# Toy camera rover: product brief

**Who and why**
- Children from 8 up, and their parents, who want to see into the next room from a phone.
- The product is a WiFi camera tracked rover: a small toy tank that drives, looks and listens.

**Driving**
- At least 0.25 m/s straight ahead on a hard floor.
- Turns on the spot, also on a grippy floor (friction 0.8).
- Clears a 10 mm door strip.

**Seeing**
- Live 640 × 480 video and sound to a phone, over the rover's own 2.4 GHz network.
- The driver can raise the lens to at least 140 mm above the floor and look up by at least 25°.
- Gives a picture in a dark room without visible light.

**Size and mass**
- In use, within 270 × 210 × 210 mm. In its box, no more than 130 mm high.
- At most 1 kg with cells.

**Power**
- Household AA cells (up to 14.5 × 50.5 mm each), 9 V nominal.
- One hour of play from a set.

**Use and abuse**
- Indoor floors with dust and hair.
- Children will hold the tracks and push the camera by hand while it moves. Neither may break it.
- Electric toy standard EN IEC 62115: the cells come out only with a tool, and the fastener stays with the toy.

**Looks**
- An armoured vehicle in white and black, with lamps and a grille in other colours.

**Making**
- 50,000 a year.
- The maker is a toy moulder with hand assembly.
- There is no paint line.
- Assemblers use screwdrivers, simple presses, cement and soldering irons. They do not set or shim gears.

## Design

## What turning on the spot asks

Driving straight is easy. Turning drags the tracks sideways. I place the track centres 167 mm apart and the axles 167 mm apart, so in the worst case the weight sits on the corners of a square. The floor's force then splits equally along and across each track. At the 1 kg limit each track must push with 0.8 × 9.81 / (2 × 1.41) = 2.8 N. At 36.5 mm radius that is 0.10 N m.

I estimate 760 g with cells, and allow for up to 850 g. At 850 g the torque is 0.086 N m. One motor per track gives the turn directly. It also pans the camera, so the head needs no pan axis.

## A lens that packs low and looks from high

A fixed mast with its lens at 140 mm cannot go into a 130 mm box. A parallel linkage would raise the lens but not tip it up. One long arm does both.

The lens rests at 101.5 mm. To gain 38.5 mm in 30° of swing, its pivot, which lies 18 mm lower, must be at least 82 mm behind it. I put the pivot at the rear, 123 mm behind the lens, which raises it to about 161 mm. The turret is therefore two bodies: a tail fixed to the deck and a head that lifts. The seam between them slopes down toward the front at 36.5°, so the head moves off the tail as it starts to rise.

The antenna stands 188 mm high in use and folds forward by 86° for the box. The closed turret is then the highest point, at about 115 mm.

## Six cells, two motors and a board in one belly

Nine volts means six AA cells. They lie side by side across the belly, in a well 91.6 × 57.2 mm. Two layers of three would be shorter, but would lift the main board by 15 mm. Its top would then stand at 55 mm, and the tilt drive above it reaches down to about 49 mm there.

The track motors lie across the hull behind the well. The belly is 15 mm above the floor.

## A hull that opens at the axles

A deep tub with a flat lid would need closed holes for the axles, and the drive units' bearing noses could not drop into them. I split the hull at axle height, 36.5 mm. Each half has half-round seats, and the units go in from above. The same seam shuts in the lugs of the side pods. Six screws from below close it.

## 120:1 for the tracks

A 130-size motor gives 11,500 rpm at 6 V. Three stages, 11:54, 11:54 and 10:50, make 120:1 and 95 rpm, or 0.35 m/s unloaded. Two stages would need about 11:1 each. An 11-tooth pinion would then drive a wheel 60 mm across, which on the axle's level would reach down to 6 mm, through the belly.

- **Torque:** 3.3 mN m × 120 × 0.73 = 0.29 N m at stall. I rate the drive at 0.09 N m.
- **Teeth:** at stall the last mesh carries 0.29 / 0.015 = 19 N. On 4.5 mm of face at module 0.6 that is about 24 MPa, and acetal yields at about 65 MPa.
- **Shaft:** weight and track pull together put about 6.5 N on the wheel, 16 mm outside the bearing. On the 5 mm steel shaft that is 8.5 MPa. Inside the case, the last gear's load at stall brings the 4 mm stem to about 30 MPa in bending. With 23 MPa in twist, and doubled for the sharp shoulder, that is about 100 MPa; low-carbon steel yields above 200 MPa.
- **Held track:** a resettable fuse per motor holds 0.3 A and opens on the 0.8 A of a stall. Turning on the spot takes about 0.8 × 0.086 / 0.29 = 0.24 A at 850 g and 0.28 A at 1 kg, plus the motor's idle current, so at 1 kg the fuse has nothing to spare.

The case and lid are nylon, which serves as the shaft's plain bearing. The unit is symmetrical, so one design fits both sides. A 7 mm hexagon drives the wheel.

## Tracks that tension themselves

A sprung idler would add pieces on each side. Instead the rubber track is moulded 3% short of its 555 mm way round the wheels. Its band is 10 × 1.8 mm, so each run pulls with 0.03 × 5.5 MPa × 18 mm² = 3 N. It has 98 inner teeth, 3 mm high, for wheels of 39.

The track runs between two flanges, a shape that a simple mould cannot release in one piece. Each wheel is therefore a drum and a face, joined by three screws. The idlers run on bronze bushes on one fixed steel axle, whose flats sit in forks of the lower hull.

## Lifting the head, and letting a child push it

The head weighs about 57 g, with its centre some 75 mm from the pivot, so it needs 0.04 N m. A 4,800 rpm motor drives it through a worm and a wheel of 30 teeth, then 12:48 and 12:180. That is 1,800:1 and 16° a second. The worm's lead angle is 4.8°, under the friction angle of acetal, so the head stays up without a brake.

The motor gives about 5 mN m when stalled. At an efficiency of a quarter that is 5 × 1.8 × 0.25 = 2.3 N m at the head. That is 42 N on the sector's 3 mm thick teeth, or roughly 67 MPa, enough to strip them. So a clutch sits in the train. A 3 N spring holds a gear on six ridges 0.5 mm high with 30° flanks. Counting the rub under the spring, it slips at about 0.25 N m at the head, or 2 N at the lens. A peg on the tilt drive's case stops the sector at 30°.

Pegs under the deck locate the tilt drive and a key locates the sector in the head's floor, so this mesh is meant to need no setting.

## Colours without paint

Each colour is its own moulding. The hull, surround, caps and lens bezel are white ABS. The pods, turret walls and wheels are black ABS. Headlamps and tail lamps are smoked SAN; fog lamps and grille are silver ABS. The lamps and grille are cemented by pegs in the hull.

## How 50,000 a year shapes the pieces

At this volume injection moulds pay for every plastic piece. Most walls are 1.5 to 2 mm, with 0.75° draft, and holes in the hull's ends come from slides. The drive shafts, 100,000 a year, are cold headed. The single idler axle is turned, with milled flats. Contacts are stamped from brass and nickel plated.

I buy the motors, switch, antenna, WiFi module, camera, infrared lamps, microphone, bushes, pins, plugs and screws.

## Leads across a moving joint

A six-core cable runs from the camera along the head's neck, is gripped in a fork, and drops through the deck beside the pivot. Slotted ribs under the deck keep it and the antenna's lead clear of the sector. The battery's plug is larger than the motors' plugs and fits no other socket.

## Assembly and service

1. Build the two track drives, the tilt drive and the head as units.
2. Push the contacts into the lower hull from below; fit switch, drives, axle, pods and board from above.
3. Fit trim, surround, antenna, head, tail and tilt drive to the deck.
4. Stand the deck beside the tub, plug in its three leads, and close the six screws.
5. Fit the wheels, stretch the tracks over them, then put in the cells and close the door.

For service the deck lifts off with the wheels in place. The battery door hooks in by three tabs and is held by one captive M3 screw. Cemented trim cannot be removed cleanly.

## Check against the brief

- **Speed 0.25 m/s:** met by calculation. With drag at 15% of the weight it runs at about 0.32 m/s.
- **Turn on the spot:** to be tested. At 850 g it needs 0.086 N m against 0.09 rated, a thin margin. A full 1 kg would need 0.10 N m, which is above the rating and could open the fuses in a long turn. Before release the drive needs a slower ratio, for which the speed leaves room, or a stronger motor with a larger fuse.
- **10 mm strip:** the belly clears it by 5 mm. The climb is to be tested.
- **Video, sound and own network:** the bought modules provide them; to be tested in the closed body.
- **Lens height and tilt:** met, 161 mm against 140 mm and 30° against 25°.
- **Dark room:** to be tested. The two infrared lamps work at 940 nm, whose light the eye does not see; at 850 nm they would show a faint red glow. The camera is less sensitive at 940 nm, so the picture may cost more lamp current. Its lens has no infrared filter, which would block the lamps' light, so colours look paler by day.
- **Size in use:** met, about 241 × 190 × 188 mm, within 270 × 210 × 210 mm.
- **Boxed height:** met, about 115 mm of 130 mm.
- **Mass 1 kg:** met by estimate, 760 to 850 g.
- **AA cells, 9 V:** met, 6 × 1.5 V. The largest cell fits the 15 mm pitch and leaves 4.8 mm for its spring.
- **One hour:** to be tested. About 4 W from 7.2 V is 0.55 A, which alkaline cells should hold for longer than an hour.
- **Held tracks, pushed head:** fuses and clutch are there; the slip torque is to be tested.
- **Dust and hair:** the gear cases are closed but not sealed; to be tested.
- **EN IEC 62115:** the battery door needs a screwdriver, and its tapped hole keeps the screw. How firmly 1.4 mm of ABS does so, and the rest, are to be tested.
- **Looks, no paint:** met.
- **No gear setting:** drawn so, but the tilt mesh binds if its centres close by about 0.15 mm; the mouldings' tolerances must still be summed.
- **Assembly tools:** met but for the antenna's M6 nut, which needs a spanner; I must ask the maker to add one.

Some weak spots stay open. The rubber's stretch is the only tensioner, so a track that takes a set runs loose. Each run must keep 1.4 N of its 3 N for a turn at 1 kg; if it keeps less, the idler needs a tensioner. At stall the pull of 8 N slackens one run until the fuse opens; if the track then jumps teeth, this too calls for a tensioner. The track runs 3.5 mm outside the idler's outer bush, which therefore carries about 1.6 times the wheel's load, or 0.5 MPa of the 10 MPa that sintered bronze takes. The head has no position sensor and finds its ends by slipping the clutch, against the peg when raised and on the surround when lowered. If the clutch wears too fast from this, it needs end switches.

design.py (build123d, millimetres) builds the pieces and their assembly, and ends with product, the parts list, where each made piece names the folder of its shop programs. Its other words: bodies: what moves as one, the first standing still; joins: how the copies of a body hold; joints: a tree, each at 0 in the pose drawn; holds_by: the pair that keeps a setting, or hand, or load; stops: copies that meet at the end of a range; couples: gears, screws, belts and cables; rolls: how it runs on the floor; springs: their two ends; cables: drawn only; order: each copy with the way it comes from, and how far; show: about six seconds of the product at work; along: threaded on before the wire is fixed; yearly: how many are made in a year; spec: the ratings, loads, sizes and flows of such a product; drives: what moves each axis; tools: tool points with their payload. Part 1 of 3:

FILE: design.py
"""WiFi camera tracked rover. x points forward, y to the left, z up; the origin lies on the floor between the axles."""

import math
from functools import cache

from build123d import *


# Moulding
DRAFT = 0.75
PIN_DRAFT = 0.55
RUN, CLOSE, SNUG = 0.2, 0.15, 0.1  # play of a moulded running fit, of a larger journal or two halves in line, and of a fit that holds gears in mesh
LEAD_IN = 0.4
GRIP, MOTOR_GRIP, PIN_GRIP = 0.08, 0.06, 0.03  # interference of a pressed gear, of one on a motor's shaft, and of a pin
BIG, SMALL = 2.6, 2.2  # tapping screws
PILOT = {BIG: 2.05, SMALL: 1.75}
CLEAR = {BIG: 2.9, SMALL: 2.5}
BOSS = {BIG: 5.2, SMALL: 4.4}
HEAD_ROOM, PILOT_DEPTH = 5.6, 7.4  # counterbore for a screw head; depth of a pilot hole
SEAT_D, SEAT_WALL = 8.4, 2  # hollow post that a screw head bears in

# Running gear
WHEELBASE = 167
AXLE_Z = 36.5
REAR_X, FRONT_X = -WHEELBASE / 2, WHEELBASE / 2
WHEEL_Y, WHEEL_WIDTH, WHEEL_R = 68.5, 26.5, 35.5
BAND_WIDTH, DRUM_END, DRUM_R, BARREL_R = 9.6, 20.5, 31, 29
SERRATIONS, WHEEL_TEETH, SPOKES = 96, 39, 6
WEB_Z, HUB_END, HUB_D, HUB_HOLE = (8, 10), 17.5, 11.6, 7.6
WHEEL_SCREW_R = 22
IDLER_HUB, BUSH_D, BUSH_LENGTH, THRUST_WASHER = (-2.3, 11.5), 8, 4, 1
IDLER_TURN = 180 + 5 * 360 / WHEEL_TEETH
DISH = ((12.3, 19.4), (28.8, 24.6))  # radius and height of a spoke's two ends
SPOKE_EDGE = ((13, 3.5), (19, 4.1), (27.5, 7))
SPOKE_WALL, SPOKE_BEAD = 2.6, (0.8, 0.4)  # the bead's width and height
TRACK_TEETH, TRACK_WIDTH, TRACK_Y = 98, 10, 83.5
TRACK_R = WHEELBASE * WHEEL_TEETH / (math.pi * (TRACK_TEETH - WHEEL_TEETH))
TRACK_STRETCH = 0.03  # a track is moulded this much short of its way round the wheels; in 70 Shore A rubber each run then pulls with 3 N
TRACK_SPAN = WHEELBASE - TRACK_STRETCH * (WHEELBASE + math.pi * TRACK_R)
TRACK_PITCH = 2 * (TRACK_SPAN + math.pi * TRACK_R) / TRACK_TEETH
TRACK_IN, TRACK_OUT, TOOTH_HEIGHT = 34.2, 36, 3
SHAFT_D, AXLE_SCREW, AXLE_TAP, TAP_DRILL, TAP_DRILL_DEPTH = 5, 3, 8.5, 2.5, 10.5
SHAFT_Y, STEM_D, HEX_AF, HEX_LENGTH = (37.5, 84), 4, 7, 8
AXLE_HALF = WHEEL_Y + IDLER_HUB[1] + RUN
SADDLE_Y, SADDLE, AXLE_FLATS, FLAT_WIDTH = 44, (14, 2), 3.6, 2.4  # forks that hold the idler axle by its flats

# Hull: side lines as (x, height over the axles); rows as (y, how far the ends and the top draw in)
HULL_HALF, HULL_WALL, BELLY_Z, SIDE_DRAFT = 65, 2, 15, 1
FLOOR_Z = BELLY_Z + HULL_WALL
DECK_LINE = [(-120.2, -5), (-120, 0), (-119.4, 8), (-117.5, 16.5), (-112.5, 23), (-104, 28), (-90, 33.5), (-71, 38.5), (-50, 42), (-25, 44), (0, 44.5),
             (25, 44.2), (50, 43), (70, 41), (87, 37.5), (99, 32.5), (108, 25), (114.5, 15.5), (118, 6), (119, 0), (119.4, -5)]
KEEL_LINE = [(119.3, 7), (119, 0), (118.2, -7), (115.5, -14), (108, -19), (96, -22), (80, -23.4), (50, -24), (0, -24), (-50, -24), (-80, -23.4), (-96, -22),
             (-108, -19), (-116, -13.5), (-119.1, -6.5), (-120, 0), (-120.3, 7)]
HULL_ROWS = [(0, 0, 0), (18, 0.3, 0.1), (33, 1.2, 0.4), (45, 2.8, 1.2), (53.5, 4.9, 3), (59.5, 7.8, 6), (63, 11.3, 9.7), (64.9, 15.5, 14), (65.8, 20, 19)]
KEEL_SHARE = 0.6  # the belly's edge is tighter than the deck's
LIP_HEIGHT, LIP_DEPTH = 1.5, 1
HULL_SCREWS = [(x, side * y, z) for x, y, z in ((-94, 18, 57), (4, 51, 65), (97, 28, 57)) for side in (1, -1)]
EXHAUST = [(22, 33), (43, 33), (47, 23), (26, 23)]
EXHAUST_X = (-110, -120)

# Lamps and grille: outline and pegs as (y, z) on the left side
TRIM_WALL, TRIM_GAP, PEG_D, PEG_LENGTH = 1.3, 0.05, 2.4, 4.5
HEADLAMP = [[(20, 43.5), (20.8, 49), (25, 52.5)], [(25, 52.5), (38, 55.7), (54.5, 57)], [(54.5, 57), (50.6, 51.5), (49, 44.5)], [(49, 44.5), (35, 43.5), (20, 43.5)]]
TAIL_LAMP = [[(17, 51), (30, 59.5), (44, 60.6)], [(44, 60.6), (50, 59.3), (55, 56.5)], [(55, 56.5), (38, 50.3), (17, 51)]]
FOG_LAMP = [[(20.5, 31.5), (35, 31.9), (48.5, 32)], [(48.5, 32), (50, 28.5), (50.5, 24.5)], [(50.5, 24.5), (35, 24.3), (21, 24.5)], [(21, 24.5), (20.5, 28), (20.5, 31.5)]]
GRILLE = [[(-17, 48.5), (0, 49.5), (17, 48.5)], [(17, 48.5), (17.2, 38), (15, 26)], [(15, 26), (0, 25.3), (-15, 26)], [(-15, 26), (-17.2, 38), (-17, 48.5)]]
HEADLAMP_PEGS, TAIL_LAMP_PEGS, FOG_LAMP_PEGS, GRILLE_PEGS = ((27, 48), (44, 50)), ((28, 54.5), (44, 55.5)), ((27, 28.5), (44, 28.5)), ((-11, 44), (11, 44))
RECESS_X, RECESS_EDGE = 116.7, [(14.9, 24), (16.75, 32), (17.5, 39)]  # lets the grille lift off with the deck
GRILLE_WALL, GRILLE_MESH = 1.6, (5, 5, 5.4, 3.4)  # columns, rows and their pitches

# Pods: half outline as (x, height over the axles)
POD_LINE = [(45, 0), (41, 11), (32, 17.3), (17, 19.7), (-5, 17.2), (-22, 11.8), (-35, 5.2), (-40, 0)]
POD_DEPTH, POD_WALL, POD_CROWN_R, POD_EDGE, POD_DRAFT = 18, 1.5, 130, 1, 1.5
POD_LUGS_X, LUG_WIDTH, LUG_NECK, LUG_WALL, LUG_REACH = (-14, 26), 12, 7, 1.2, 5  # T-lugs that the hull's halves shut in
LUG_NOTCH = HULL_WALL + SNUG

# Turret: half outline at two levels, ridge of the caps, slanted seam, and the head's lower edge
TURRET_LEVELS = (81, 111)
TURRET_ROWS = [((62.5, 0), (41.5, 0)), ((59.5, 17), (39, 15)), ((50, 32), (31.5, 28)), ((34, 42), (19, 37)), ((15, 46.5), (3, 41)), ((-5, 46.8), (-13, 42)),
               ((-25, 44), (-29, 40.5)), ((-50, 38.5), (-51, 36)), ((-72, 31), (-72, 28.5)), ((-95, 20.5), (-95, 18.5)), ((-122, 5), (-122, 3.5))]
TAIL_END, SKIRT_WALL = -117, 1.7
RIDGE_LINE = [(-128, 63), (-117, 70.8), (-98, 82.7), (-78, 92.5), (-55, 101.3), (-32, 107.8), (-6, 112.6), (20, 114.5), (41, 113), (70, 105), (100, 90)]
CROWN_R, CAP_WALL = 150, 1.5
WEB_TOP, WEB_UNDER = CAP_WALL + 0.1, CAP_WALL + 1.4  # the shells' web under the caps
SEAM_AT, SEAM_SLOPE, SEAM_GAP = (-49, 98.5), 36.5, 0.4
CHIN_LINE = [(-130, 80.1), (-5, 80.1), (32, 89.8), (130, 89.8)]  # level, an arc, level
SURROUND_ROWS = [(66, 93, 52.5), (73, 91.5, 52), (79, 87.5, 50.8), (84, 81, 49.2), (87.5, 72, 47.3), (89.6, 61, 45), (90.6, 48, 42)]  # z, front x, half width
SURROUND_CENTRE, SURROUND_WALL, SURROUND_START, SURROUND_OPENING = 15, 1.6, -3, (48, 40.5)
SURROUND_SCREWS = [(68, 0, 79), (33, 37.5, 80.8), (33, -37.5, 80.8)]
TAIL_SCREWS = [(-89, 0, 73.5), (-104, 0, 67.5)]
HEAD_SCREWS = [(x, side * 26, 95.5) for x in (-14, 12) for side in (1, -1)]
CUP_D, CUP_FLOOR = 6.4, 1.4
HEAD_FLOOR = (1.6, 3.2)  # faces of the head's floor over its lower edge
NECK_Z, NECK_TOP = (CHIN_LINE[0][1] + rise for rise in HEAD_FLOOR)
NECK_HALF, NECK_X, CHEEK_WALL = 12, (-78, -22), 2.4
CHEEK_LINE = [(NECK_X[0] - 1, 87), (-45, 87), (-35, 91.5), (14, 91.5)]
FLOOR_CORNER = [(4, 44.9), (NECK_X[1] - 2, 40.2)]  # cut back, so that the shell slides on from the front
CABLE_D, COAX_D, WIRE_D, CABLE_GRIP_X = 2.6, 1.3, 1.2, -52
CABLE_RIBS, COAX_RIBS, WIRE_RIB = [(-30, 19, 68), (0, 19, 68)], [(-40, -42, 68), (14, -42, 68)], (-12, 10, AXLE_Z)  # where the leads are gripped
PIVOT_X, PIVOT_Z, TRUNNION_D, CLAMP_Y, CLAMP_PITCH, CLAMP_WALL = -72, 83.5, 5, 15.2, 13.2, 1.6
TILT_RANGE = 30
LENS_Z, LENS_BOSS_D, LENS_BOSS_X, BEZEL_D, BEZEL_SEAT, LENS_D = 101.5, 14, 52, 12, 10.6, 7
LED_Y, LED_DROP, LED_D, LED_LENGTH = 14, 1, 5, 8.6
LED_SPACER, MICROPHONE_SPACER, MICROPHONE_D = 8, 13.5, 4
ANTENNA_AT, ANTENNA_SEAT, KNUCKLE_Z, ANTENNA_TOP, ANTENNA_D = (-90, -51.5), 63.5, 79, 188, (10, 6.4)
ANTENNA_RINGS, ANTENNA_COLLAR, ANTENNA_FOLD = (143, 172), 12.5, 86
ANTENNA_STUD, STUD_LENGTH, WAVE_GAP = 6, 6.2, 0.5

# 130-size motor
CAN_D, CAN_FLATS, CAN_LENGTH, MOTOR_BOSS_D, MOTOR_BOSS, MOTOR_SHAFT, MOTOR_HOLES, MOTOR_TAGS = 20.4, 15.4, 25.1, 6.15, (1.6, 2.1), 11.8, 12.4, (1.7, 7.6)
PIN_D, VENT_D, BORE_FLARE = 2, 1, 1.2

# Gears
PRESSURE_ANGLE, THINNING, SHIFT = 20, 0.06, 0.3
FINE, COARSE = 0.5, 0.6
FINE_TEETH, COMPOUND_TEETH, COARSE_TEETH, OUTPUT_TEETH = 11, 54, 10, 50  # track drive
PINION_TEETH, WORM_WHEEL_TEETH, CLUTCH_TEETH, SECTOR_TEETH = 12, 30, 48, 180  # tilt drive

# Track drive: x forward from the axle, z outward from the motor's face; 120 to 1
DRIVE_Y = 35.5
SECOND_X = COARSE * (COARSE_TEETH + OUTPUT_TEETH) / 2
FINE_CENTRES = FINE * (FINE_TEETH + COMPOUND_TEETH) / 2
FIRST_X, MOTOR_X = SECOND_X + FINE_CENTRES, SECOND_X + 2 * FINE_CENTRES
CASE_WALL, CASE_R, CASE_SPAN, CASE_TOP, NOSE_D, NOSE_END = 1.5, 16, 43, 19.6, 9, 32
PINION_Z, FIRST_Z, SECOND_Z, OUTPUT_Z = (3.4, 8.4, 13), (4, 7, 12.5), (8, 11.5, 18), (12.2, 13, 17.5, 18.2)
STEM_LENGTH = DRIVE_Y + OUTPUT_Z[3] - SHAFT_Y[0]  # the output gear is pressed up to the shaft's shoulder
DRIVE_PIN = (0.9, 20)  # start and length
LID_SCREWS = [(-19, 0), (48, 12.5), (48, -12.5)]
DRIVE_EARS_X, EAR_WALL, EAR_WIDTH, EAR_REACH, EAR_TIP = (-1, 30), 2.4, 8, 4.5, 3.2

# Tilt drive: x forward and y up from the clutch, z to the right of the rover's middle; 1800 to 1
SECTOR_CENTRES, CLUTCH_BEARING, WORM_WHEEL_BEARING = COARSE * (PINION_TEETH + SECTOR_TEETH) / 2, -24, -20
CLUTCH_X = PIVOT_X + SECTOR_CENTRES * math.cos(math.radians(CLUTCH_BEARING))
CLUTCH_Z = PIVOT_Z + SECTOR_CENTRES * math.sin(math.radians(CLUTCH_BEARING))
WORM_WHEEL_AT = tuple(FINE * (PINION_TEETH + CLUTCH_TEETH) / 2 * f(math.radians(WORM_WHEEL_BEARING)) for f in (math.cos, math.sin))
WORM_D, WORM_LENGTH, WORM_LEAD = 6, 10, FINE * math.pi
WORM_Y, TILT_MOTOR_X = WORM_WHEEL_AT[1] + (FINE * WORM_WHEEL_TEETH + WORM_D) / 2, 22.5
TILT_FACE, TILT_SPLIT = 2.6, 14.2  # the worm stands 1.6 off the clutch wheel, which lifts 0.5 to slip
TILT_LID = TILT_SPLIT + CAN_FLATS / 2 + 0.05
TILT_OUTLINE = [(-13.2, -14.4, 13), (23.5, -14.4, 7.4), (23.5, -5, 1.7), (47.8, -5, 0.4), (47.8, 15.8, 0.4), (-13.2, 15.8, 13)]  # corners and radii
TILT_SCREWS, TILT_EARS_X, TILT_LID_EAR_X, TILT_EAR_Y = [(27, -8.6), (-12.2, 13.6), (10, -17.6)], (22, 42), 6, 10
TILT_DOWELS_X, DOWEL_D, LID_EAR_REACH = (12, 32), 3, 8  # pegs of the deck that set the pinion's distance from the pivot
CLUTCH_STACK = (-3, 2.2, 4.4, 6.1, 9.1, 16.1, 19.1, 23.4)  # pinion, journal, flange, wheel, spring, collar, spigot
JOURNAL_D, CLUTCH_HUB_D, COLLAR_SEAT, SPIGOT_D, RIDGES, RIDGE_HEIGHT, RIDGE_FLANK = 9.4, 6, 4.6, 4, 6, 0.5, 30
CLUTCH_SPRING = dict(wire=0.6, outer=7.6, active_coils=5, free_length=11, fitted_length=CLUTCH_STACK[5] - CLUTCH_STACK[4])
WORM_WHEEL_Z, TILT_PIN = (5.8, TILT_SPLIT - 2, TILT_SPLIT + 2), (2.4, 20)
SECTOR_WALL, SECTOR_ARC, SECTOR_INNER_R = 3, (-61, -19), 44
FEET_X, FOOT_SCREW_Y, FOOT_WALL, FOOT_WIDTH, FOOT_TOP = (-42, -27), 5.2, 2.1, 9, NECK_Z - 0.3
KEY_X, KEY_WIDTH = sum(FEET_X) / 2, 3.5  # a key in the head's floor sets the sector's distance from the pivot
STOP_R, STOP_BEARING, STOP_D, TOE_ARC = 57.5, -32, 4.4, 6  # the peg that the sector's toe meets with the head raised, seen from the pivot

# Battery well for six AA cells (IEC R6, 14.5 x 50.5 at most), switch and boards
CELLS, CELL_PITCH, CELL_D, CELL_LENGTH, WELL_X, WELL_HALF, WELL_WALL = 6, 15, 14.3, 50.3, 32, 28.6, 1.6
WELL_LENGTH, DOOR_WALL, LEDGE = CELLS * CELL_PITCH + 1.6, 2, 2
DOOR_Z = BELLY_Z + DOOR_WALL
CELL_Z = DOOR_Z + CELL_PITCH / 2
WELL_TOP = DOOR_Z + CELL_PITCH
CELLS_X = [WELL_X + (k - (CELLS - 1) / 2) * CELL_PITCH for k in range(CELLS)]
DOOR_X, DOOR_HALF = (WELL_X - WELL_LENGTH / 2 - LEDGE, WELL_X + WELL_LENGTH / 2 + LEDGE), WELL_HALF + LEDGE
DOOR_TABS_X, TAB_WIDTH, TAB_HEEL, TAB_HOOK, DOOR_RIB = (WELL_X - 31, WELL_X, WELL_X + 31), 10, -DOOR_HALF - 4.6, 2.6, (1.2, 52, 4)
DOOR_SCREW_AT, DOOR_CUP_D, DOOR_CUP_TOP, DOOR_HEAD_ROOM, DOOR_TONGUE, NAIL_NOTCH = (WELL_X, DOOR_HALF + 5), 9, BELLY_Z + 4, 6.2, (14, 7.5), (10, 5.5, 3.2)
DOOR_SCREW_D, DOOR_SCREW_LENGTH, DOOR_SCREW_NECK, INSERT = 3, 10, (2.2, 6), (4, 5)  # diameter and length of the screw's neck, and of its brass insert
INSERT_Z = DOOR_CUP_TOP - CUP_FLOOR + DOOR_SCREW_NECK[1] - RUN + INSERT[1]
STRIP, CONTACT_HALF, CONTACT_HEIGHT, DIMPLE = 0.4, 5.5, 14.4, (2, 0.7)
CONTACT_Y = WELL_HALF - 0.2
TAG, TAG_HOLE = (3.2, 5.5), (1.5, 10.9)  # solder tag of an end contact; its hole, on which the die pilots, and that hole's height
CELL_SPRING = dict(wire=0.5, outer=4.6, active_coils=4, free_length=7.6, fitted_length=2 * (CONTACT_Y - STRIP) - DIMPLE[1] - CELL_LENGTH)
SWITCH_AT, SWITCH_Z, SWITCH_HOLES, SWITCH_TRAVEL, KNOB = (42, -42), 23, 15, 3, 3
BOARD_WALL = 1.6
MAIN_AT, MAIN_SIZE, MAIN_Z = (42, 0), (72, 80), 38.5
MAIN_HOLES = [(x, y) for x in (-31.5, 31.5) for y in (-35.5, 35.5)]
MOTOR_SOCKETS = {"right": (-31, -27.6, 90), "left": (-31, 27.6, 90), "tilt": (-18, -35, 0)}  # x, y, turn
BATTERY_SOCKET_AT, CAMERA_SOCKET_AT = (5, -35, 0), (-31, 10, 90)
WIFI_AT, WIFI_SIZE, WIFI_ROWS, WIFI_PINS, WIFI_LIFT = (19, 8), (29, 40), 24, 6, 2.5
COAX_SOCKET_AT, COAX_SOCKET = (-10, -16, WIFI_LIFT + 1.2), (2, 1.25)  # U.FL
CAMERA_X, CAMERA_SIZE, CAMERA_DROP = 30.4, (44, 15), 0.5
HEAD_SOCKET_AT, MICROPHONE_AT, SOUND_HOLE, CAMERA_PINS_Y, SOUND_PIN = (12.2, -5, 0), (-10, -5), 2, 4.5, (-5, -4.5)
WIFI_HOLE, CAMERA_HOLE, LED_HOLE = 1, 0.8, 0.9
PH = dict(ways=2, pitch=2, size=(5.9, 4.5, 6), hole=0.75)  # JST PH
XH = dict(ways=2, pitch=2.5, size=(7.4, 5.75, 7), hole=1)  # JST XH: the battery's plug fits no other socket
ZH = dict(ways=6, pitch=1.5, size=(10.5, 3.5, 4.5), hole=0.7)  # JST ZH


# Drafted features

def lean(height, angle=DRAFT):
    return abs(height) * math.tan(math.radians(angle))


def cone(at, start, end, d_start, d_end, plane=Plane.XY):
    base = Plane(plane.from_local_coords((at[0], at[1], start)), plane.x_dir, plane.z_dir * math.copysign(1, end - start))
    if d_start == d_end:
        return Solid.make_cylinder(d_start / 2, abs(end - start), base)
    return Solid.make_cone(d_start / 2, d_end / 2, abs(end - start), base)


def rod(at, start, end, d, plane=Plane.XY):
    return cone(at, start, end, d, d, plane)


def boss(at, root, tip, d, plane=Plane.XY):
    """A round boss, d across at its tip."""
    return cone(at, root, tip, d + 2 * lean(tip - root), d, plane)


def bore(at, mouth, floor, d, plane=Plane.XY):
    """A cored hole, d across at its mouth."""
    return cone(at, mouth, floor, d, d - 2 * lean(floor - mouth, PIN_DRAFT), plane)


def lead_in(at, mouth, floor, d):
    """The chamfer at the mouth of a hole, d across, that runs toward floor."""
    return cone(at, mouth, mouth + math.copysign(LEAD_IN + 0.1, floor - mouth), d + 2 * LEAD_IN, d - 0.2)


def pin_hole(at, mouth, floor, d):
    """A straight hole with its chamfer."""
    return rod(at, mouth, floor, d).fuse(lead_in(at, mouth, floor, d))


def block(xs, ys, zs):
    return Solid.make_box(*(abs(b - a) for a, b in (xs, ys, zs)), Plane((min(xs), min(ys), min(zs))))


def about(middle, size):
    return middle - size / 2, middle + size / 2


def pad(xs, ys, root, tip, true_at=None, angle=DRAFT):
    """A rib or pocket that narrows from root to tip; its sizes hold at true_at, or else at the tip."""
    level = tip if true_at is None else true_at
    rims = []
    for z, more in ((root, lean(level - root, angle)), (tip, -lean(tip - level, angle))):
        (x0, x1), (y0, y1) = (min(xs) - more, max(xs) + more), (min(ys) - more, max(ys) + more)
        rims.append(Wire.make_polygon([(x0, y0, z), (x1, y0, z), (x1, y1, z), (x0, y1, z)]))
    return Solid.make_loft(rims, ruled=True)


def slot(xs, ys, mouth, floor):
    """A drafted pocket with a chamfer round its mouth; its sizes hold at the floor."""
    way = math.copysign(1, floor - mouth)
    return pad(xs, ys, mouth, floor).fuse(pad(xs, ys, mouth, mouth + way * (LEAD_IN + 0.2), true_at=mouth + way * LEAD_IN, angle=45))


def slab(face, start, end, angle=0):
    """A flat outline raised from start to end, and narrowed by the angle."""
    face = Pos(0, 0, start) * face
    if not angle:
        return Solid.extrude(face, (0, 0, end - start))
    return Solid.extrude_taper(face if face.normal_at().Z * (end - start) > 0 else -face, (0, 0, end - start), angle)


def polygon(points):
    return Face(Wire.make_polygon(points))


def prism(points, plane=Plane.XZ, start=-150, end=150):
    return plane * slab(polygon(points), start, end)


def turned(points):
    """A section of (radius, z) turned about z."""
    return Solid.revolve(Plane.XZ * polygon(points), 360, Axis.Z)


def polar(radius, angle):
    return radius * math.cos(math.radians(angle)), radius * math.sin(math.radians(angle))


def ring_of(shape, count, start=0):
    return [shape.rotate(Axis.Z, start + k * 360 / count) for k in range(count)]


def rounded(corners, grow=0):
    """An outline of (x, y, radius) corners, given counter-clockwise and grown all round."""
    face = polygon([corner[:2] for corner in corners])
    for x, y, radius in corners:
        face = face.fillet_2d(radius, [face.vertices().sort_by_distance((x, y, 0))[0]])
    return Face(face.outer_wire().offset_2d(grow)) if grow else face


def oblong(xs, ys, radius):
    return rounded([(xs[0], ys[0], radius), (xs[1], ys[0], radius), (xs[1], ys[1], radius), (xs[0], ys[1], radius)])


def ear(x, y, root, screw_z, gap, wall=EAR_WALL, width=EAR_WIDTH):
    """A lug along the mould's pull, with an open slot for a screw or dowel across it."""
    tip = screw_z + math.copysign(EAR_TIP, screw_z - root)
    lug = pad(about(x, width), about(y, wall), root, tip, true_at=screw_z)
    return lug.cut(slot(about(x, gap), about(y, 2 * wall), tip, screw_z), rod((x, screw_z), -y - wall, -y + wall, gap, Plane.XZ))


def lead_rib(at, d, root, leads=1):
    """A rib across the way of leads that run along x, with a slot that pinches them."""
    (x, y, z), way = at, math.copysign(1, at[2] - root)
    floor, tip = z - way * leads * d / 2, z + way * (leads * d / 2 + 1.5)
    return pad(about(x, 1.2), about(y, d + 4), root, tip) - slot(about(x, 3), about(y, d - 0.1), tip, floor)


# Teeth

def gear_outline(module, teeth, shift=0.0, which=None):
    """Involute flanks and lands, counter-clockwise; tooth 0 points along +x."""
    pressure, pitch = math.radians(PRESSURE_ANGLE), module * teeth / 2
    base, tip, root = pitch * math.cos(pressure), pitch + module * (1 + shift), pitch - module * (1.25 - shift)
    thickness = module * (math.pi / 2 + 2 * shift * math.tan(pressure)) - THINNING

    def half(radius):
        roll = math.acos(min(base / radius, 1))
        return math.degrees(thickness / (2 * pitch) + math.tan(pressure) - pressure - math.tan(roll) + roll)

    radii = [max(root, base), (max(root, base) + tip) / 2, tip]
    edges, last = [], None
    for k in which or range(teeth):
        up, down = ([polar(r, k * 360 / teeth + side * half(r)) for r in radii] for side in (-1, 1))
        foot, heel = (polar(root, k * 360 / teeth + side * half(root)) for side in (-1, 1))
        edges += [Edge.make_line(last, foot)] if last else []
        edges += [Edge.make_line(foot, up[0])] if root < base else []
        edges += [Edge.make_three_point_arc(*up), Edge.make_line(up[2], down[2]), Edge.make_three_point_arc(*down[::-1])]
        edges += [Edge.make_line(down[0], heel)] if root < base else []
        last = heel
    return edges


def gear(module, teeth, shift=0.0):
    edges = gear_outline(module, teeth, shift)
    return Face(Wire([*edges, Edge.make_line(edges[-1] @ 1, edges[0] @ 0)]))


def meshed(turn, teeth, other_teeth, bearing):
    """How a gear stands that lies toward the bearing from one that stands at turn."""
    return bearing + 180 + 180 / other_teeth + (bearing - turn) * teeth / other_teeth


def cog(count, root, tip, foot, land, start, end, turn=0):
    """A drum with straight-flanked teeth, drafted from start to end."""
    tooth = [(root, -foot / 2), (tip, -land / 2), (tip, land / 2), (root, foot / 2)]
    corners = [Vector(p).rotate(Axis.Z, turn + k * 360 / count) for k in range(count) for p in tooth]
    normals = [(b - a).normalized().cross(Vector(0, 0, 1)) for a, b in zip(corners[-1:] + corners, corners)]
    drawn_in = [p - (a + b) * (lean(end - start) / (1 + a.dot(b))) for p, a, b in zip(corners, normals, normals[1:] + normals[:1])]
    low, high = [p + (0, 0, start) for p in corners], [p + (0, 0, end) for p in drawn_in]
    flanks = [polygon([low[k - 1], low[k], high[k], high[k - 1]]) for k in range(len(low))]
    return Solid(Shell([polygon(low), polygon(high), *flanks])).fix()


# Sculpted skins; depth is measured inward from the outside

def inward(points, depth):
    """An open outline, given clockwise, moved in by depth."""
    ways = [(Vector(b) - Vector(a)).normalized() for a, b in zip(points, points[1:])]
    ways = [(a + b).normalized() for a, b in zip([ways[0], *ways], [*ways, ways[-1]])]
    return [(u + depth * way.Y, v - depth * way.X) for (u, v), way in zip(points, ways)]


def steps(points):
    return [sum(math.dist(a, b) for a, b in zip(points[:k], points[1:k + 1])) for k in range(len(points))]


def arch(points, run):
    return Wire([Edge.make_spline([Vector(p) for p in points], parameters=run), Edge.make_line(points[-1], points[0])])


@cache
def hull_skin(upper, depth=0):
    """Half of the hull as a solid, reaching a little past the parting at the axles."""
    line, share, way = (DECK_LINE, 1, 1) if upper else (KEEL_LINE, KEEL_SHARE, -1)
    length, height = max(x for x, _ in line), max(way * h for _, h in line)
    shoulder = [(0, -depth), *inward([(y, -drop) for y, _, drop in HULL_ROWS], depth)[1:]]
    sections = []
    for k in range(1 - len(HULL_ROWS), len(HULL_ROWS)):
        (y, sunk), (_, short, drop) = shoulder[abs(k)], HULL_ROWS[abs(k)]
        outline = [(x * (1 - short / length), math.copysign(y, k), AXLE_Z + h * (1 - share * drop / height)) for x, h in inward(line, -sunk - drop)]
        sections.append(arch(outline, steps(line)))
    near, far = (-2, 60) if upper else (-5, AXLE_Z - BELLY_Z - depth)
    flanks = [(side * (HULL_HALF - depth - h * math.tan(math.radians(SIDE_DRAFT))), AXLE_Z + way * h) for side, h in ((1, near), (1, far), (-1, far), (-1, near))]
    return (Solid.make_loft(sections) & prism(flanks, Plane.YZ)).solid()


def above(z):
    return block((-200, 200), (-200, 200), (z, 250))


def below(z):
    return block((-200, 200), (-200, 200), (-50, z))


def hull_end(upper, front, y, z):
    """Where the hull's outside lies along x."""
    hits = [point.X for point, _ in hull_skin(upper).find_intersection_points(Axis((0, y, z), (1, 0, 0)))]
    return max(hits) if front else min(hits)


@cache
def turret_skin(depth=0):
    """The leaning wall of head and tail."""
    low, high = TURRET_LEVELS
    sections = []
    for z in (48, 119):
        half = [Vector(a) + (Vector(b) - Vector(a)) * ((z - low) / (high - low)) for a, b in TURRET_ROWS]
        line = [(p.X, p.Y) for p in half[:0:-1]] + [(p.X, -p.Y) for p in half]
        run = steps([a for a, _ in TURRET_ROWS[:0:-1]] + [(x, -y) for (x, y), _ in TURRET_ROWS])
        sections.append(arch([(x, y, z) for x, y in inward(line, depth)], run))
    return Solid.make_loft(sections, ruled=True).split(Plane((TAIL_END + depth, 0, 60), z_dir=(1, 0, -lean(1, 1.5))))


@cache
def under_roof(depth=0):
    """All that lies under the crowned top of the caps."""
    sections = []
    for y in (-75, 0, 75):
        line = [(x, y, z - y * y / (2 * CROWN_R)) for x, z in inward(RIDGE_LINE, depth)]
        foot = Wire.make_polygon([line[-1], (line[-1][0], y, 30), (line[0][0], y, 30), line[0]], close=False)
        sections.append(Wire([Edge.make_spline([Vector(p) for p in line], parameters=steps(RIDGE_LINE)), *foot.edges()]))
    return Solid.make_loft(sections)


@cache
def surround_skin(depth=0):
    front, side = (inward([(-row[k], row[0]) for row in SURROUND_ROWS], depth) for k in (1, 2))
    sections = []
    for (x, z), (y, _) in zip(front, side):
        ring = [polar(1, angle) for angle in range(-120, 121, 20)]
        line = [(SURROUND_CENTRE - (x + SURROUND_CENTRE) * math.copysign(abs(u) ** 0.92, u), -y * v, z) for u, v in ring]
        sections.append(arch(line, list(range(len(line)))))
    return Solid.make_loft(sections)


def above_chin(rise=0):
    """All that lies over the head's lower edge."""
    rear, foot, crest, front = [(x, z + rise) for x, z in CHIN_LINE]
    rim = Wire.make_polygon([crest, front, (front[0], 150), (rear[0], 150), rear, foot], close=False)
    return Plane.XZ * slab(Face(Wire([*rim.edges(), Edge.make_tangent_arc(crest, (-1, 0), foot)])), -150, 150)


def seam(side):
    """The face of the head (1) or of the tail (-1) at the slanted seam; its normal points into that piece."""
    forward, up = polar(side, 90 - SEAM_SLOPE)
    return Plane((SEAM_AT[0], 0, SEAM_AT[1]), (0, 1, 0), (forward, 0, up)).offset(SEAM_GAP / 2)


def pod_wall(depth=0):
    line = POD_LINE[::-1] + [(x, -z) for x, z in POD_LINE[1:-1]]
    rims = []
    for z in (-1, POD_DEPTH + 1):
        ring = inward([line[-1], *line, line[0]], depth + (z - POD_DEPTH) * lean(1, POD_DRAFT))[1:-1]
        rims.append(Wire(Edge.make_spline([Vector(x, y, z) for x, y in ring], periodic=True, parameters=steps([*line, line[0]]))))
    return Solid.make_loft(rims, ruled=True)


def pod_skin(depth=0):
    crown = rod((POD_DEPTH - POD_CROWN_R, 0), -60, 60, 2 * (POD_CROWN_R - depth), Plane((0, 0, 0), (0, 0, 1), (1, 0, 0)))
    return (pod_wall(depth) & crown).solid()


# Hull

def peg_holes(upper, front, pegs):
    """Holes along x for the pegs of a pair of lamps."""
    way = 1 if front else -1
    places = {(side * y, z) for y, z in pegs for side in (1, -1)}
    return [rod(at, hull_end(upper, front, *at) + 3 * way, hull_end(upper, front, *at) - 6 * way, PEG_D + 0.1, Plane.YZ) for at in sorted(places)]


def axle_notches(way):
    """Half-round seats in the side walls, open upward (1) or downward (-1)."""
    seats = [(x, d + 0.1, (side * 55, side * 70)) for x, d in ((REAR_X, NOSE_D), (FRONT_X, SHAFT_D)) for side in (1, -1)]
    return [shape for x, d, ys in seats for shape in (rod((x, AXLE_Z), *(-y for y in ys), d, Plane.XZ), block(about(x, d), ys, (AXLE_Z, AXLE_Z + 3 * way)))]


def lug_notches(way):
    """Seats in the side walls for the necks of the pods' lugs, open upward (1) or downward (-1)."""
    return [slot(about(x, LUG_NECK + RUN), (side * 60, side * 68), AXLE_Z + way * LIP_HEIGHT, AXLE_Z - way * LUG_WALL / 2) for x in POD_LUGS_X for side in (1, -1)]


def lug_tongues():
    """Here the upper hull keeps its whole wall, and comes down through the lip onto the lugs."""
    return [block(about(x, LUG_NECK - RUN), (side * 60, side * 68), (AXLE_Z - 3, AXLE_Z + 3)) for x in POD_LUGS_X for side in (1, -1)]


def exhaust(side, depth=0):
    rim = rounded([(side * y, z, 2.5) for y, z in EXHAUST[::-side]], -depth)
    return Plane.YZ * (slab(rim, EXHAUST_X[1] - 1, EXHAUST_X[0], DRAFT) if depth else slab(rim, *EXHAUST_X, DRAFT))


def contact_places():
    """Middle x, wall side and width of each contact; the first and last are the end contacts."""
    bridges = [((a + b) / 2, 1 if k % 2 == 0 else -1, CELL_PITCH + 2 * CONTACT_HALF) for k, (a, b) in enumerate(zip(CELLS_X, CELLS_X[1:]))]
    return [(CELLS_X[0], -1, 2 * CONTACT_HALF), *bridges, (CELLS_X[-1], -1, 2 * CONTACT_HALF)]


def door_tongue(grow=0):
    return oblong(about(WELL_X, DOOR_TONGUE[0] + 2 * grow), (DOOR_HALF - 12, DOOR_SCREW_AT[1] + DOOR_TONGUE[1] + grow), 4 + grow)


def well_room(grow=0):
    """The battery well with the door's rebate, the pocket for its screw and the notch for a fingernail."""
    belly, (width, length, depth) = BELLY_Z + (1 if grow else -1), NAIL_NOTCH
    notch = DOOR_SCREW_AT[1] + DOOR_TONGUE[1] - 1.6
    return [pad(about(WELL_X, WELL_LENGTH + 2 * grow), about(0, 2 * (WELL_HALF + grow)), BELLY_Z + 1, WELL_TOP + grow),
            block((DOOR_X[0] - grow, DOOR_X[1] + grow), about(0, 2 * (DOOR_HALF + grow)), (belly, DOOR_Z + grow)),
            slab(door_tongue(RUN + grow), belly, DOOR_Z + grow),
            boss(DOOR_SCREW_AT, belly, DOOR_CUP_TOP + grow, DOOR_CUP_D + 2 * (RUN + grow)),
            pad(about(WELL_X, width + 2 * grow), (notch - grow, notch + length + grow), belly, BELLY_Z + depth + grow)]


def tab_ways():
    """Windows beside the well; the door's tabs reach through them and hook over the floor."""
    return [block(about(x, TAB_WIDTH + 1), (TAB_HEEL - RUN, -DOOR_HALF), (BELLY_Z - 1, FLOOR_Z + 2.2)) for x in DOOR_TABS_X]


def insert_hole():
    """The brass insert goes in from above, so that the screw draws it onto a shoulder; under it the thread has room to run free."""
    return [pin_hole(DOOR_SCREW_AT, INSERT_Z, INSERT_Z - INSERT[1], INSERT[0]), pin_hole(DOOR_SCREW_AT, DOOR_CUP_TOP, INSERT_Z, DOOR_SCREW_D + 0.3)]


def drive_ears():
    return [(REAR_X + x, side * (DRIVE_Y - EAR_REACH)) for side in (-1, 1) for x in DRIVE_EARS_X]


def board_posts():
    return [(MAIN_AT[0] + x, MAIN_AT[1] + y) for x, y in MAIN_HOLES]


def switch_posts():
    return [(x, SWITCH_AT[1]) for x in about(SWITCH_AT[0], SWITCH_HOLES)]


def tall_posts():
    return [(at, AXLE_Z - EAR_WALL / 2) for at in drive_ears()] + [(at, MAIN_Z) for at in board_posts()]


def post_cores(grow=0):
    """The tall posts are cored out from the belly."""
    return [boss(at, BELLY_Z - 1, top - PILOT_DEPTH - 1.2 + grow / 2, 3 + grow) for at, top in tall_posts()]


def grille_recess():
    return prism(RECESS_EDGE + [(-y, z) for y, z in RECESS_EDGE[::-1]], Plane.YZ, RECESS_X, 140)


def make_lower_hull():
    mid_wall = hull_skin(False, HULL_WALL / 2)
    with BuildPart() as hull:
        add(hull_skin(False) & below(AXLE_Z))
        add(hull_skin(True, LIP_DEPTH) & block((-130, 130), (-70, 70), (AXLE_Z - 0.5, AXLE_Z + LIP_HEIGHT)))
        chamfer(hull.faces().sort_by(Axis.Z)[-1].edges(), LEAD_IN)
        add([exhaust(side) - (exhaust(side, 1.4) - hull_skin(False, 0.3)) for side in (1, -1)])
        add(hull_skin(False, HULL_WALL), mode=Mode.SUBTRACT)
        add(pad((RECESS_X - 1.6, 125), about(0, 2 * (RECESS_EDGE[-1][0] + 1.6)), FLOOR_Z, AXLE_Z) & mid_wall)
        add(grille_recess(), mode=Mode.SUBTRACT)
        # Screw wells, battery well and posts
        for x, y, z in HULL_SCREWS:
            add(boss((x, y), BELLY_Z + 0.5, z, SEAT_D + 0.6) & mid_wall.fuse(above(AXLE_Z)))
        add(well_room(WELL_WALL))
        add([boss(at, FLOOR_Z - 1, top, BOSS[BIG] + 0.4) for at, top in tall_posts()])
        add([boss(at, FLOOR_Z - 1, SWITCH_Z, BOSS[SMALL]) for at in switch_posts()])
        add([boss(DOOR_SCREW_AT, DOOR_CUP_TOP, INSERT_Z, 2 * INSERT[0]), pad(about(WELL_X, 1.2), (WELL_HALF + 1, DOOR_SCREW_AT[1]), DOOR_CUP_TOP, INSERT_Z - 0.5)])
        # Forks for the idler axle, ribs across the floor and for the motors' leads
        for y in (-SADDLE_Y, SADDLE_Y):
            add(pad(about(FRONT_X, SADDLE[0]), about(y, SADDLE[1]), FLOOR_Z - 1, AXLE_Z + SHAFT_D / 2))
            add(slot(about(FRONT_X, AXLE_FLATS + 0.05), about(y, 2 * SADDLE[1]), AXLE_Z + SHAFT_D / 2, AXLE_Z - SHAFT_D / 2 - 0.05), mode=Mode.SUBTRACT)
        add([lead_rib((WIRE_RIB[0], side * WIRE_RIB[1], WIRE_RIB[2]), WIRE_D, WELL_TOP + 1, leads=2) for side in (1, -1)])
        add([pad(about(x, 1.1), (-42, 42), FLOOR_Z - 1, FLOOR_Z + 1.4) for x in (-70, -44)])
        add([*well_room(), *axle_notches(1), *lug_notches(1)], mode=Mode.SUBTRACT)
        # Cell dividers, and rails that take the contacts
        add([pad(about((a + b) / 2, 1), (-16, 16), WELL_TOP + 1, WELL_TOP - 3) for a, b in zip(CELLS_X, CELLS_X[1:])])
        rails = {(x + end * (width / 2 + CELL_PITCH / 2 - CONTACT_HALF), side) for x, side, width in contact_places() for end in (-1, 1)}
        add([pad(about(x, CELL_PITCH - 2 * CONTACT_HALF + 1.6), (side * (CONTACT_Y - 1.6), side * (WELL_HALF + 1)), WELL_TOP + 1, DOOR_Z + 0.5) for x, side in sorted(rails)])
        add([pad(about(x, width), (side * (CONTACT_Y - STRIP - 0.2), side * (CONTACT_Y + 0.02)), DOOR_Z, WELL_TOP - 0.2) for x, side, width in contact_places()], mode=Mode.SUBTRACT)
        add([block(about(x, TAG[0] + 0.6), (-CONTACT_Y - 0.1, -CONTACT_Y + 1.1), (WELL_TOP - 1, WELL_TOP + 3)) for x in (CELLS_X[0], CELLS_X[-1])], mode=Mode.SUBTRACT)
        # Openings for the door's tabs and the switch
        add(tab_ways(), mode=Mode.SUBTRACT)
        add(slab(oblong(about(SWITCH_AT[0], KNOB + SWITCH_TRAVEL + 5), about(SWITCH_AT[1], KNOB + 3), 1.5), BELLY_Z - 1, FLOOR_Z + 0.5).cut(
            *[rod(at, BELLY_Z - 2, SWITCH_Z, BOSS[SMALL] + 0.6) for at in switch_posts()]), mode=Mode.SUBTRACT)
        holes = [boss((x, y), BELLY_Z - 1, z - SEAT_WALL, HEAD_ROOM + 0.4) for x, y, z in HULL_SCREWS]
        holes += [rod((x, y), z - SEAT_WALL - 1, z + 1, CLEAR[BIG]) for x, y, z in HULL_SCREWS]
        holes += [bore(at, top, top - PILOT_DEPTH, PILOT[BIG]) for at, top in tall_posts()] + post_cores()
        holes += [bore(at, SWITCH_Z, FLOOR_Z - 1, PILOT[SMALL]) for at in switch_posts()] + insert_hole()
        add(holes + peg_holes(False, True, FOG_LAMP_PEGS), mode=Mode.SUBTRACT)
    return hull.part


def tilt_ears():
    """Where the tilt drive hangs under the deck."""
    return [(CLUTCH_X + x, EAR_REACH - TILT_FACE) for x in TILT_EARS_X] + [(CLUTCH_X + TILT_LID_EAR_X, -TILT_LID - CASE_WALL - LID_EAR_REACH)]


def tilt_dowels():
    return [(CLUTCH_X + x, EAR_REACH - TILT_FACE) for x in TILT_DOWELS_X]


def clamp_posts():
    return [(x, side * CLAMP_Y) for side in (1, -1) for x in about(PIVOT_X, CLAMP_PITCH)]


def make_upper_hull():
    mid_wall, hang_z = hull_skin(True, HULL_WALL / 2), CLUTCH_Z + TILT_EAR_Y + EAR_WALL / 2
    with BuildPart() as hull:
        add(hull_skin(True) & above(AXLE_Z))
        add(hull_skin(True, HULL_WALL), mode=Mode.SUBTRACT)
        add((hull_skin(True, LIP_DEPTH - CLOSE) & below(AXLE_Z + LIP_HEIGHT + 0.2)).cut(*lug_tongues()), mode=Mode.SUBTRACT)
        # Bosses under the deck, and the antenna's seat
        inside = [boss((x, y), 82, z, BOSS[BIG]) for x, y, z in HULL_SCREWS] + [boss(at, 82, hang_z, BOSS[BIG]) for at in tilt_ears()]
        inside += [boss(ANTENNA_AT, 75, ANTENNA_SEAT - HULL_WALL, ANTENNA_COLLAR + 3.6)]
        inside += [lead_rib(at, d, 82) for places, d in ((CABLE_RIBS, CABLE_D), (COAX_RIBS, COAX_D)) for at in places]
        inside += [boss(at, 82, hang_z, DOWEL_D) for at in tilt_dowels()]
        inside += [pad((tilt_dowels()[0][0], tilt_ears()[1][0]), about(tilt_ears()[0][1], 1), 82, hang_z + 0.5)]
        add([shape & mid_wall for shape in inside])
        add([rod(at, hang_z, hang_z - EAR_WALL, DOWEL_D) for at in tilt_dowels()])
        add([cone(at, hang_z - EAR_WALL, hang_z - EAR_WALL - LEAD_IN, DOWEL_D, DOWEL_D - 2 * LEAD_IN) for at in tilt_dowels()])
        # Seats for tail and surround, and the pivot bearings
        outside = [boss((x, y), z - 8, z, SEAT_D) for x, y, z in TAIL_SCREWS + SURROUND_SCREWS] + [boss(at, 68, PIVOT_Z, BOSS[SMALL]) for at in clamp_posts()]
        outside += [pad(about(PIVOT_X, CLAMP_PITCH), about(side * CLAMP_Y, 2.6), 68, PIVOT_Z) for side in (1, -1)]
        add([shape - mid_wall for shape in outside])
        holes = [bore((x, y), z, z + 21, PILOT[BIG]) & hull_skin(True, HULL_WALL + 0.2) for x, y, z in HULL_SCREWS]
        holes += [bore(at, hang_z, hang_z + 7.2, PILOT[BIG]) for at in tilt_ears()] + [bore(at, PIVOT_Z, PIVOT_Z - 9.8, PILOT[SMALL]) for at in clamp_posts()]
        holes += [boss((x, y), z - 10, z - SEAT_WALL, HEAD_ROOM) for x, y, z in TAIL_SCREWS + SURROUND_SCREWS]
        holes += [rod((x, y), z - 3, z + 1, CLEAR[BIG]) for x, y, z in TAIL_SCREWS + SURROUND_SCREWS]
        holes += [boss(ANTENNA_AT, 75, ANTENNA_SEAT, ANTENNA_COLLAR + 0.3), rod(ANTENNA_AT, ANTENNA_SEAT - 3, ANTENNA_SEAT + 1, ANTENNA_STUD + 0.3)]
        holes += [rod((PIVOT_X, PIVOT_Z), side * 12, side * 20, TRUNNION_D + SNUG, Plane.XZ) for side in (1, -1)]
        # Ways for the sector and the camera cable
        holes += [slab(oblong((-51, -15), (-12.5, 12.5), 2), 70, 84), slab(oblong((-68, -48), (-8, 8), 2), 68, 84)]
        holes += [*axle_notches(-1), *lug_notches(-1), *peg_holes(True, True, HEADLAMP_PEGS + GRILLE_PEGS), *peg_holes(True, False, TAIL_LAMP_PEGS)]
        add(holes, mode=Mode.SUBTRACT)
    return hull.part


def make_battery_door(hole=DOOR_SCREW_D):
    """Its hole is tapped M3: the necked screw is driven through it once, and then stays with the door."""
    rib_wall, rib_length, rib_height = DOOR_RIB
    with BuildPart() as door:
        with BuildSketch(Plane.XY.offset(BELLY_Z)):
            with Locations((WELL_X, 0)):
                RectangleRounded(DOOR_X[1] - DOOR_X[0] - 2 * RUN, 2 * (DOOR_HALF - RUN), 1)
            add(door_tongue())
            with Locations([(x, TAB_HEEL) for x in DOOR_TABS_X]):
                Rectangle(TAB_WIDTH, 7, align=(Align.CENTER, Align.MIN))
        extrude(amount=DOOR_WALL)
        # Ribs between the cells span the short way, from the three tabs to the screw
        add([pad(about(WELL_X + x, rib_wall), about(0, rib_length), DOOR_Z - 0.5, DOOR_Z + rib_height) for x in row(CELLS + 1, CELL_PITCH)])
        for x in DOOR_TABS_X:
            add([block(about(x, TAB_WIDTH), (TAB_HEEL, TAB_HEEL + 1.6), (DOOR_Z, FLOOR_Z + 1.7)),
                 block(about(x, TAB_WIDTH), (TAB_HEEL - RUN - TAB_HOOK, TAB_HEEL + 1), (FLOOR_Z + 0.1, FLOOR_Z + 1.7))])
        add(boss(DOOR_SCREW_AT, BELLY_Z, DOOR_CUP_TOP, DOOR_CUP_D))
        add([boss(DOOR_SCREW_AT, BELLY_Z, DOOR_CUP_TOP - CUP_FLOOR, DOOR_HEAD_ROOM), rod(DOOR_SCREW_AT, BELLY_Z, DOOR_CUP_TOP, hole)], mode=Mode.SUBTRACT)
    return door.part


def make_pod():
    with BuildPart() as pod:
        add(pod_skin())
        fillet(pod.faces().filter_by(GeomType.CYLINDER).edges(), POD_EDGE)
        add(pod_skin(POD_WALL), mode=Mode.SUBTRACT)
        split(bisect_by=Plane.XY)
        # Two T-lugs with a web across each; their necks lie in the hull's seam
        for x in POD_LUGS_X:
            lug = pad(about(x, LUG_WIDTH), about(0, LUG_WALL), POD_DEPTH, -LUG_REACH, true_at=0, angle=PIN_DRAFT)
            notches = [block((x + side * LUG_NECK / 2, x + side * LUG_WIDTH), (-2, 2), (0, -LUG_NOTCH)) for side in (1, -1)]
            web = pad(about(x, 1), about(0, 9), POD_DEPTH, 0.5, angle=PIN_DRAFT)
            add(lug.cut(*notches).fuse(web) - (above(POD_DEPTH / 2) - pod_skin(POD_WALL / 2)))
    return pod.part


# Lamps and grille

def trim_room(arcs, front):
    way = 1 if front else -1
    return Plane.YZ * slab(Face(Wire([Edge.make_three_point_arc(*arc) for arc in arcs])), 90 * way, 125 * way)


def trim_pegs(upper, front, pegs):
    way = 1 if front else -1
    stubs = [cone(at, hull_end(upper, front, *at) + 3 * way, hull_end(upper, front, *at) - PEG_LENGTH * way, PEG_D + 0.06, PEG_D - 0.1, Plane.YZ) for at in pegs]
    return [stub & hull_skin(upper, -TRIM_WALL / 2) for stub in stubs]


def lamp(arcs, pegs, upper, front, side):
    with BuildPart() as lens:
        add(trim_room(arcs, front) & hull_skin(upper, -TRIM_WALL))
        add(hull_skin(upper, -TRIM_GAP), mode=Mode.SUBTRACT)
        add(trim_pegs(upper, front, pegs))
        if side < 0:
            mirror(about=Plane.XZ, mode=Mode.REPLACE)
    return lens.part


def make_left_headlamp():
    return lamp(HEADLAMP, HEADLAMP_PEGS, True, True, 1)


def make_right_headlamp():
    return lamp(HEADLAMP, HEADLAMP_PEGS, True, True, -1)


def make_left_tail_lamp():
    return lamp(TAIL_LAMP, TAIL_LAMP_PEGS, True, False, 1)


def make_right_tail_lamp():
    return lamp(TAIL_LAMP, TAIL_LAMP_PEGS, True, False, -1)


def make_left_fog_lamp():
    return lamp(FOG_LAMP, FOG_LAMP_PEGS, False, True, 1)


def make_right_fog_lamp():
    return lamp(FOG_LAMP, FOG_LAMP_PEGS, False, True, -1)


def behind_grille(depth):
    """All that lies behind the grille's arched face."""
    line = [(hull_end(z > AXLE_Z, True, 0, z) + GRILLE_WALL - depth, z) for z in (24, 36, 51)]
    rim = Wire([Edge.make_three_point_arc(*line), *Wire.make_polygon([line[2], (85, line[2][1]), (85, line[0][1]), line[0]], close=False).edges()])
    return Plane.XZ * slab(Face(rim), -30, 30)


def make_grille():
    columns, rows, across, up = GRILLE_MESH
    with BuildPart() as grille:
        add(trim_room(GRILLE, True) & behind_grille(0))
        add([hull_skin(True, -TRIM_GAP) & above(AXLE_Z), hull_skin(False, -TRIM_GAP) & below(AXLE_Z)], mode=Mode.SUBTRACT)
        add(trim_pegs(True, True, GRILLE_PEGS))
        with BuildSketch(Plane.YZ.offset(110)):
            with Locations((0, 39)), GridLocations(across, up, columns, rows):
                RectangleRounded(across - 1.2, up - 1.4, 0.5)
        mesh = extrude(amount=15, mode=Mode.PRIVATE)
        add(mesh - behind_grille(0.5), mode=Mode.SUBTRACT)
    return grille.part


# Turret

def make_surround():
    with BuildPart() as surround:
        add(surround_skin() - above_chin(-RUN))
        add(surround_skin(SURROUND_WALL) - above_chin(-RUN - SURROUND_WALL), mode=Mode.SUBTRACT)
        add(hull_skin(True, -0.1), mode=Mode.SUBTRACT)
        add(block((-50, SURROUND_START), (-60, 60), (60, 95)), mode=Mode.SUBTRACT)
        with BuildSketch(Plane.XY.offset(70)):
            Ellipse(*SURROUND_OPENING)
        extrude(amount=25, mode=Mode.SUBTRACT)
        mid_wall = surround_skin(SURROUND_WALL / 2) - above_chin(-RUN - SURROUND_WALL / 2)
        add([boss((x, y), 92, z, BOSS[BIG]) & mid_wall for x, y, z in SURROUND_SCREWS])
        add([bore((x, y), z, z + 6.8, PILOT[BIG]) for x, y, z in SURROUND_SCREWS], mode=Mode.SUBTRACT)
    return surround.part

def cups(screws, grow=0):
    """Wells in a shell's web that take the bosses of its cap."""
    return [boss((x, y), 118, z + CUP_FLOOR - grow, CUP_D + 2 * grow) for x, y, z in screws]


def shell(side, screws, window):
    """The black wall of the head (1) or tail (-1), with its web and wells."""
    with BuildPart() as wall:
        add(turret_skin() & under_roof(WEB_TOP))
        add(turret_skin(SKIRT_WALL) & under_roof(WEB_UNDER), mode=Mode.SUBTRACT)
        split(bisect_by=seam(side))
        add([cup & under_roof(WEB_TOP + 0.6) for cup in cups(screws, CUP_FLOOR)])
        add([*cups(screws), *[rod((x, y), z - 1, z + 2, CLEAR[BIG]) for x, y, z in screws], slab(window, 80, 120)], mode=Mode.SUBTRACT)
    return wall.part


def cap(side, screws):
    with BuildPart() as lid:
        add(turret_skin() & under_roof())
        add(under_roof(CAP_WALL), mode=Mode.SUBTRACT)
        split(bisect_by=seam(side))
        add([boss((x, y), 118, z + CUP_FLOOR, BOSS[BIG]) & under_roof(CAP_WALL / 2) for x, y, z in screws])
        add([bore((x, y), z + CUP_FLOOR, z + 20, PILOT[BIG]) & under_roof(CAP_WALL + 0.2) for x, y, z in screws], mode=Mode.SUBTRACT)
    return lid.part


def make_tail_shell():
    with BuildPart() as tail:
        add(shell(-1, TAIL_SCREWS, oblong((-83, -30), (-20, 20), 3)))
        add(hull_skin(True, -0.1), mode=Mode.SUBTRACT)
    return tail.part


def make_tail_cap():
    return cap(-1, TAIL_SCREWS)


def nose_holes():
    return [cone((0, LENS_Z), LENS_BOSS_X + 6, 38, BEZEL_SEAT + 0.18, BEZEL_SEAT - 0.22, Plane.YZ),
            *[rod((side * LED_Y, LENS_Z - LED_DROP), 39, 56, LED_D + 0.2, Plane.YZ) for side in (1, -1)],
            rod((MICROPHONE_AT[0], LENS_Z + MICROPHONE_AT[1]), 44, 56, SOUND_HOLE, Plane.YZ)]  # sound hole


def make_head_shell():
    board_top = LENS_Z - CAMERA_DROP + CAMERA_SIZE[1] / 2
    with BuildPart() as head:
        add(shell(1, HEAD_SCREWS, oblong((-44, 24), (-18, 18), 5)) & above_chin())
        barrel = Plane.YZ * Pos(0, LENS_Z) * turned([(0, 40), (LENS_BOSS_D / 2 + 0.15, 40), (LENS_BOSS_D / 2, LENS_BOSS_X - 0.6), (LENS_BOSS_D / 2 - 0.6, LENS_BOSS_X), (0, LENS_BOSS_X)])
        add(barrel - turret_skin(SKIRT_WALL / 2))
        add([pad(about(CAMERA_X + BOARD_WALL / 2, 5), about(y, 1.2), 115, board_top + 0.1) & under_roof(WEB_TOP + 0.6) for y in (-9, 9)])
        add([*nose_holes(), rod((0, LENS_Z), LENS_BOSS_X, LENS_BOSS_X + 3, BEZEL_D + 0.3, Plane.YZ)], mode=Mode.SUBTRACT)
    return head.part


def make_head_cap():
    return cap(1, HEAD_SCREWS)


def feet():
    return [(x, side * FOOT_SCREW_Y) for x in FEET_X for side in (1, -1)]


def make_head_floor():
    mid_floor, board_foot = above_chin(sum(HEAD_FLOOR) / 2), LENS_Z - CAMERA_DROP - CAMERA_SIZE[1] / 2
    with BuildPart() as floor:
        add(turret_skin(SKIRT_WALL + 0.25) & above_chin(HEAD_FLOOR[0]))
        add(above_chin(HEAD_FLOOR[1]), mode=Mode.SUBTRACT)
        split(bisect_by=Plane.YZ.offset(FLOOR_CORNER[1][0]))
        add([slab(polygon([(x, side * y) for x, y in FLOOR_CORNER + [(x, 60) for x, _ in FLOOR_CORNER[::-1]]]), 70, LENS_Z) for side in (1, -1)], mode=Mode.SUBTRACT)
        # Neck with its two cheeks and trunnions
        add(block(NECK_X, (-NECK_HALF, NECK_HALF), (NECK_Z, NECK_TOP)))
        cheek = prism([*CHEEK_LINE, (CHEEK_LINE[-1][0], NECK_Z), (CHEEK_LINE[0][0], NECK_Z)]) & mid_floor
        add([pad((NECK_X[0], CHEEK_LINE[-1][0] - 1), (side * (NECK_HALF - CHEEK_WALL), side * NECK_HALF), NECK_Z + 1, LENS_Z, true_at=NECK_Z + 1) & cheek for side in (1, -1)])
        add([pad(about(CABLE_GRIP_X, 4), about(side * (CABLE_D / 2 + 0.55), 1.2), NECK_Z + 1, CHEEK_LINE[0][1]) for side in (1, -1)])  # a fork grips the cable
        add([rod((PIVOT_X, PIVOT_Z), side * (NECK_HALF - 1.2), side * (CLAMP_Y + 3), TRUNNION_D, Plane.XZ) for side in (1, -1)])
        add([boss(at, FOOT_TOP, FOOT_TOP + 7, BOSS[SMALL]) for at in feet()])
        add([boss((x, y), NECK_Z, z, SEAT_D) & mid_floor for x, y, z in HEAD_SCREWS])
        # Slotted posts for the camera board
        for side in (1, -1):
            edge = side * CAMERA_SIZE[0] / 2
            add(pad(about(CAMERA_X + BOARD_WALL / 2, 4.6), (edge - side * 1.4, edge + side * 1.6), NECK_Z, LENS_Z + 2) & mid_floor)
            add(slot(about(CAMERA_X + BOARD_WALL / 2, BOARD_WALL + SNUG), (edge - side * 3, edge + side * 0.1), LENS_Z + 2, board_foot), mode=Mode.SUBTRACT)
        holes = [boss((x, y), NECK_Z - 1, z - SEAT_WALL, HEAD_ROOM) for x, y, z in HEAD_SCREWS] + [rod((x, y), z - 3, z + 1, CLEAR[BIG]) for x, y, z in HEAD_SCREWS]
        holes += [bore(at, FOOT_TOP, FOOT_TOP + 7, PILOT[SMALL]) for at in feet()]
        holes += [pad(about(PIVOT_X, 1.5), (side * NECK_HALF, side * (CLAMP_Y + 2)), PIVOT_Z + TRUNNION_D, PIVOT_Z - 0.9) for side in (1, -1)]  # the trunnions are cored out
        holes += [slab(oblong((-67, -57), (-6, 6), 1.5), NECK_Z - 1, LENS_Z)]  # cable way
        holes += [slot(about(KEY_X, KEY_WIDTH + 0.05), about(0, SECTOR_WALL + RUN), NECK_Z, NECK_TOP)]
        add(holes, mode=Mode.SUBTRACT)
    return floor.part
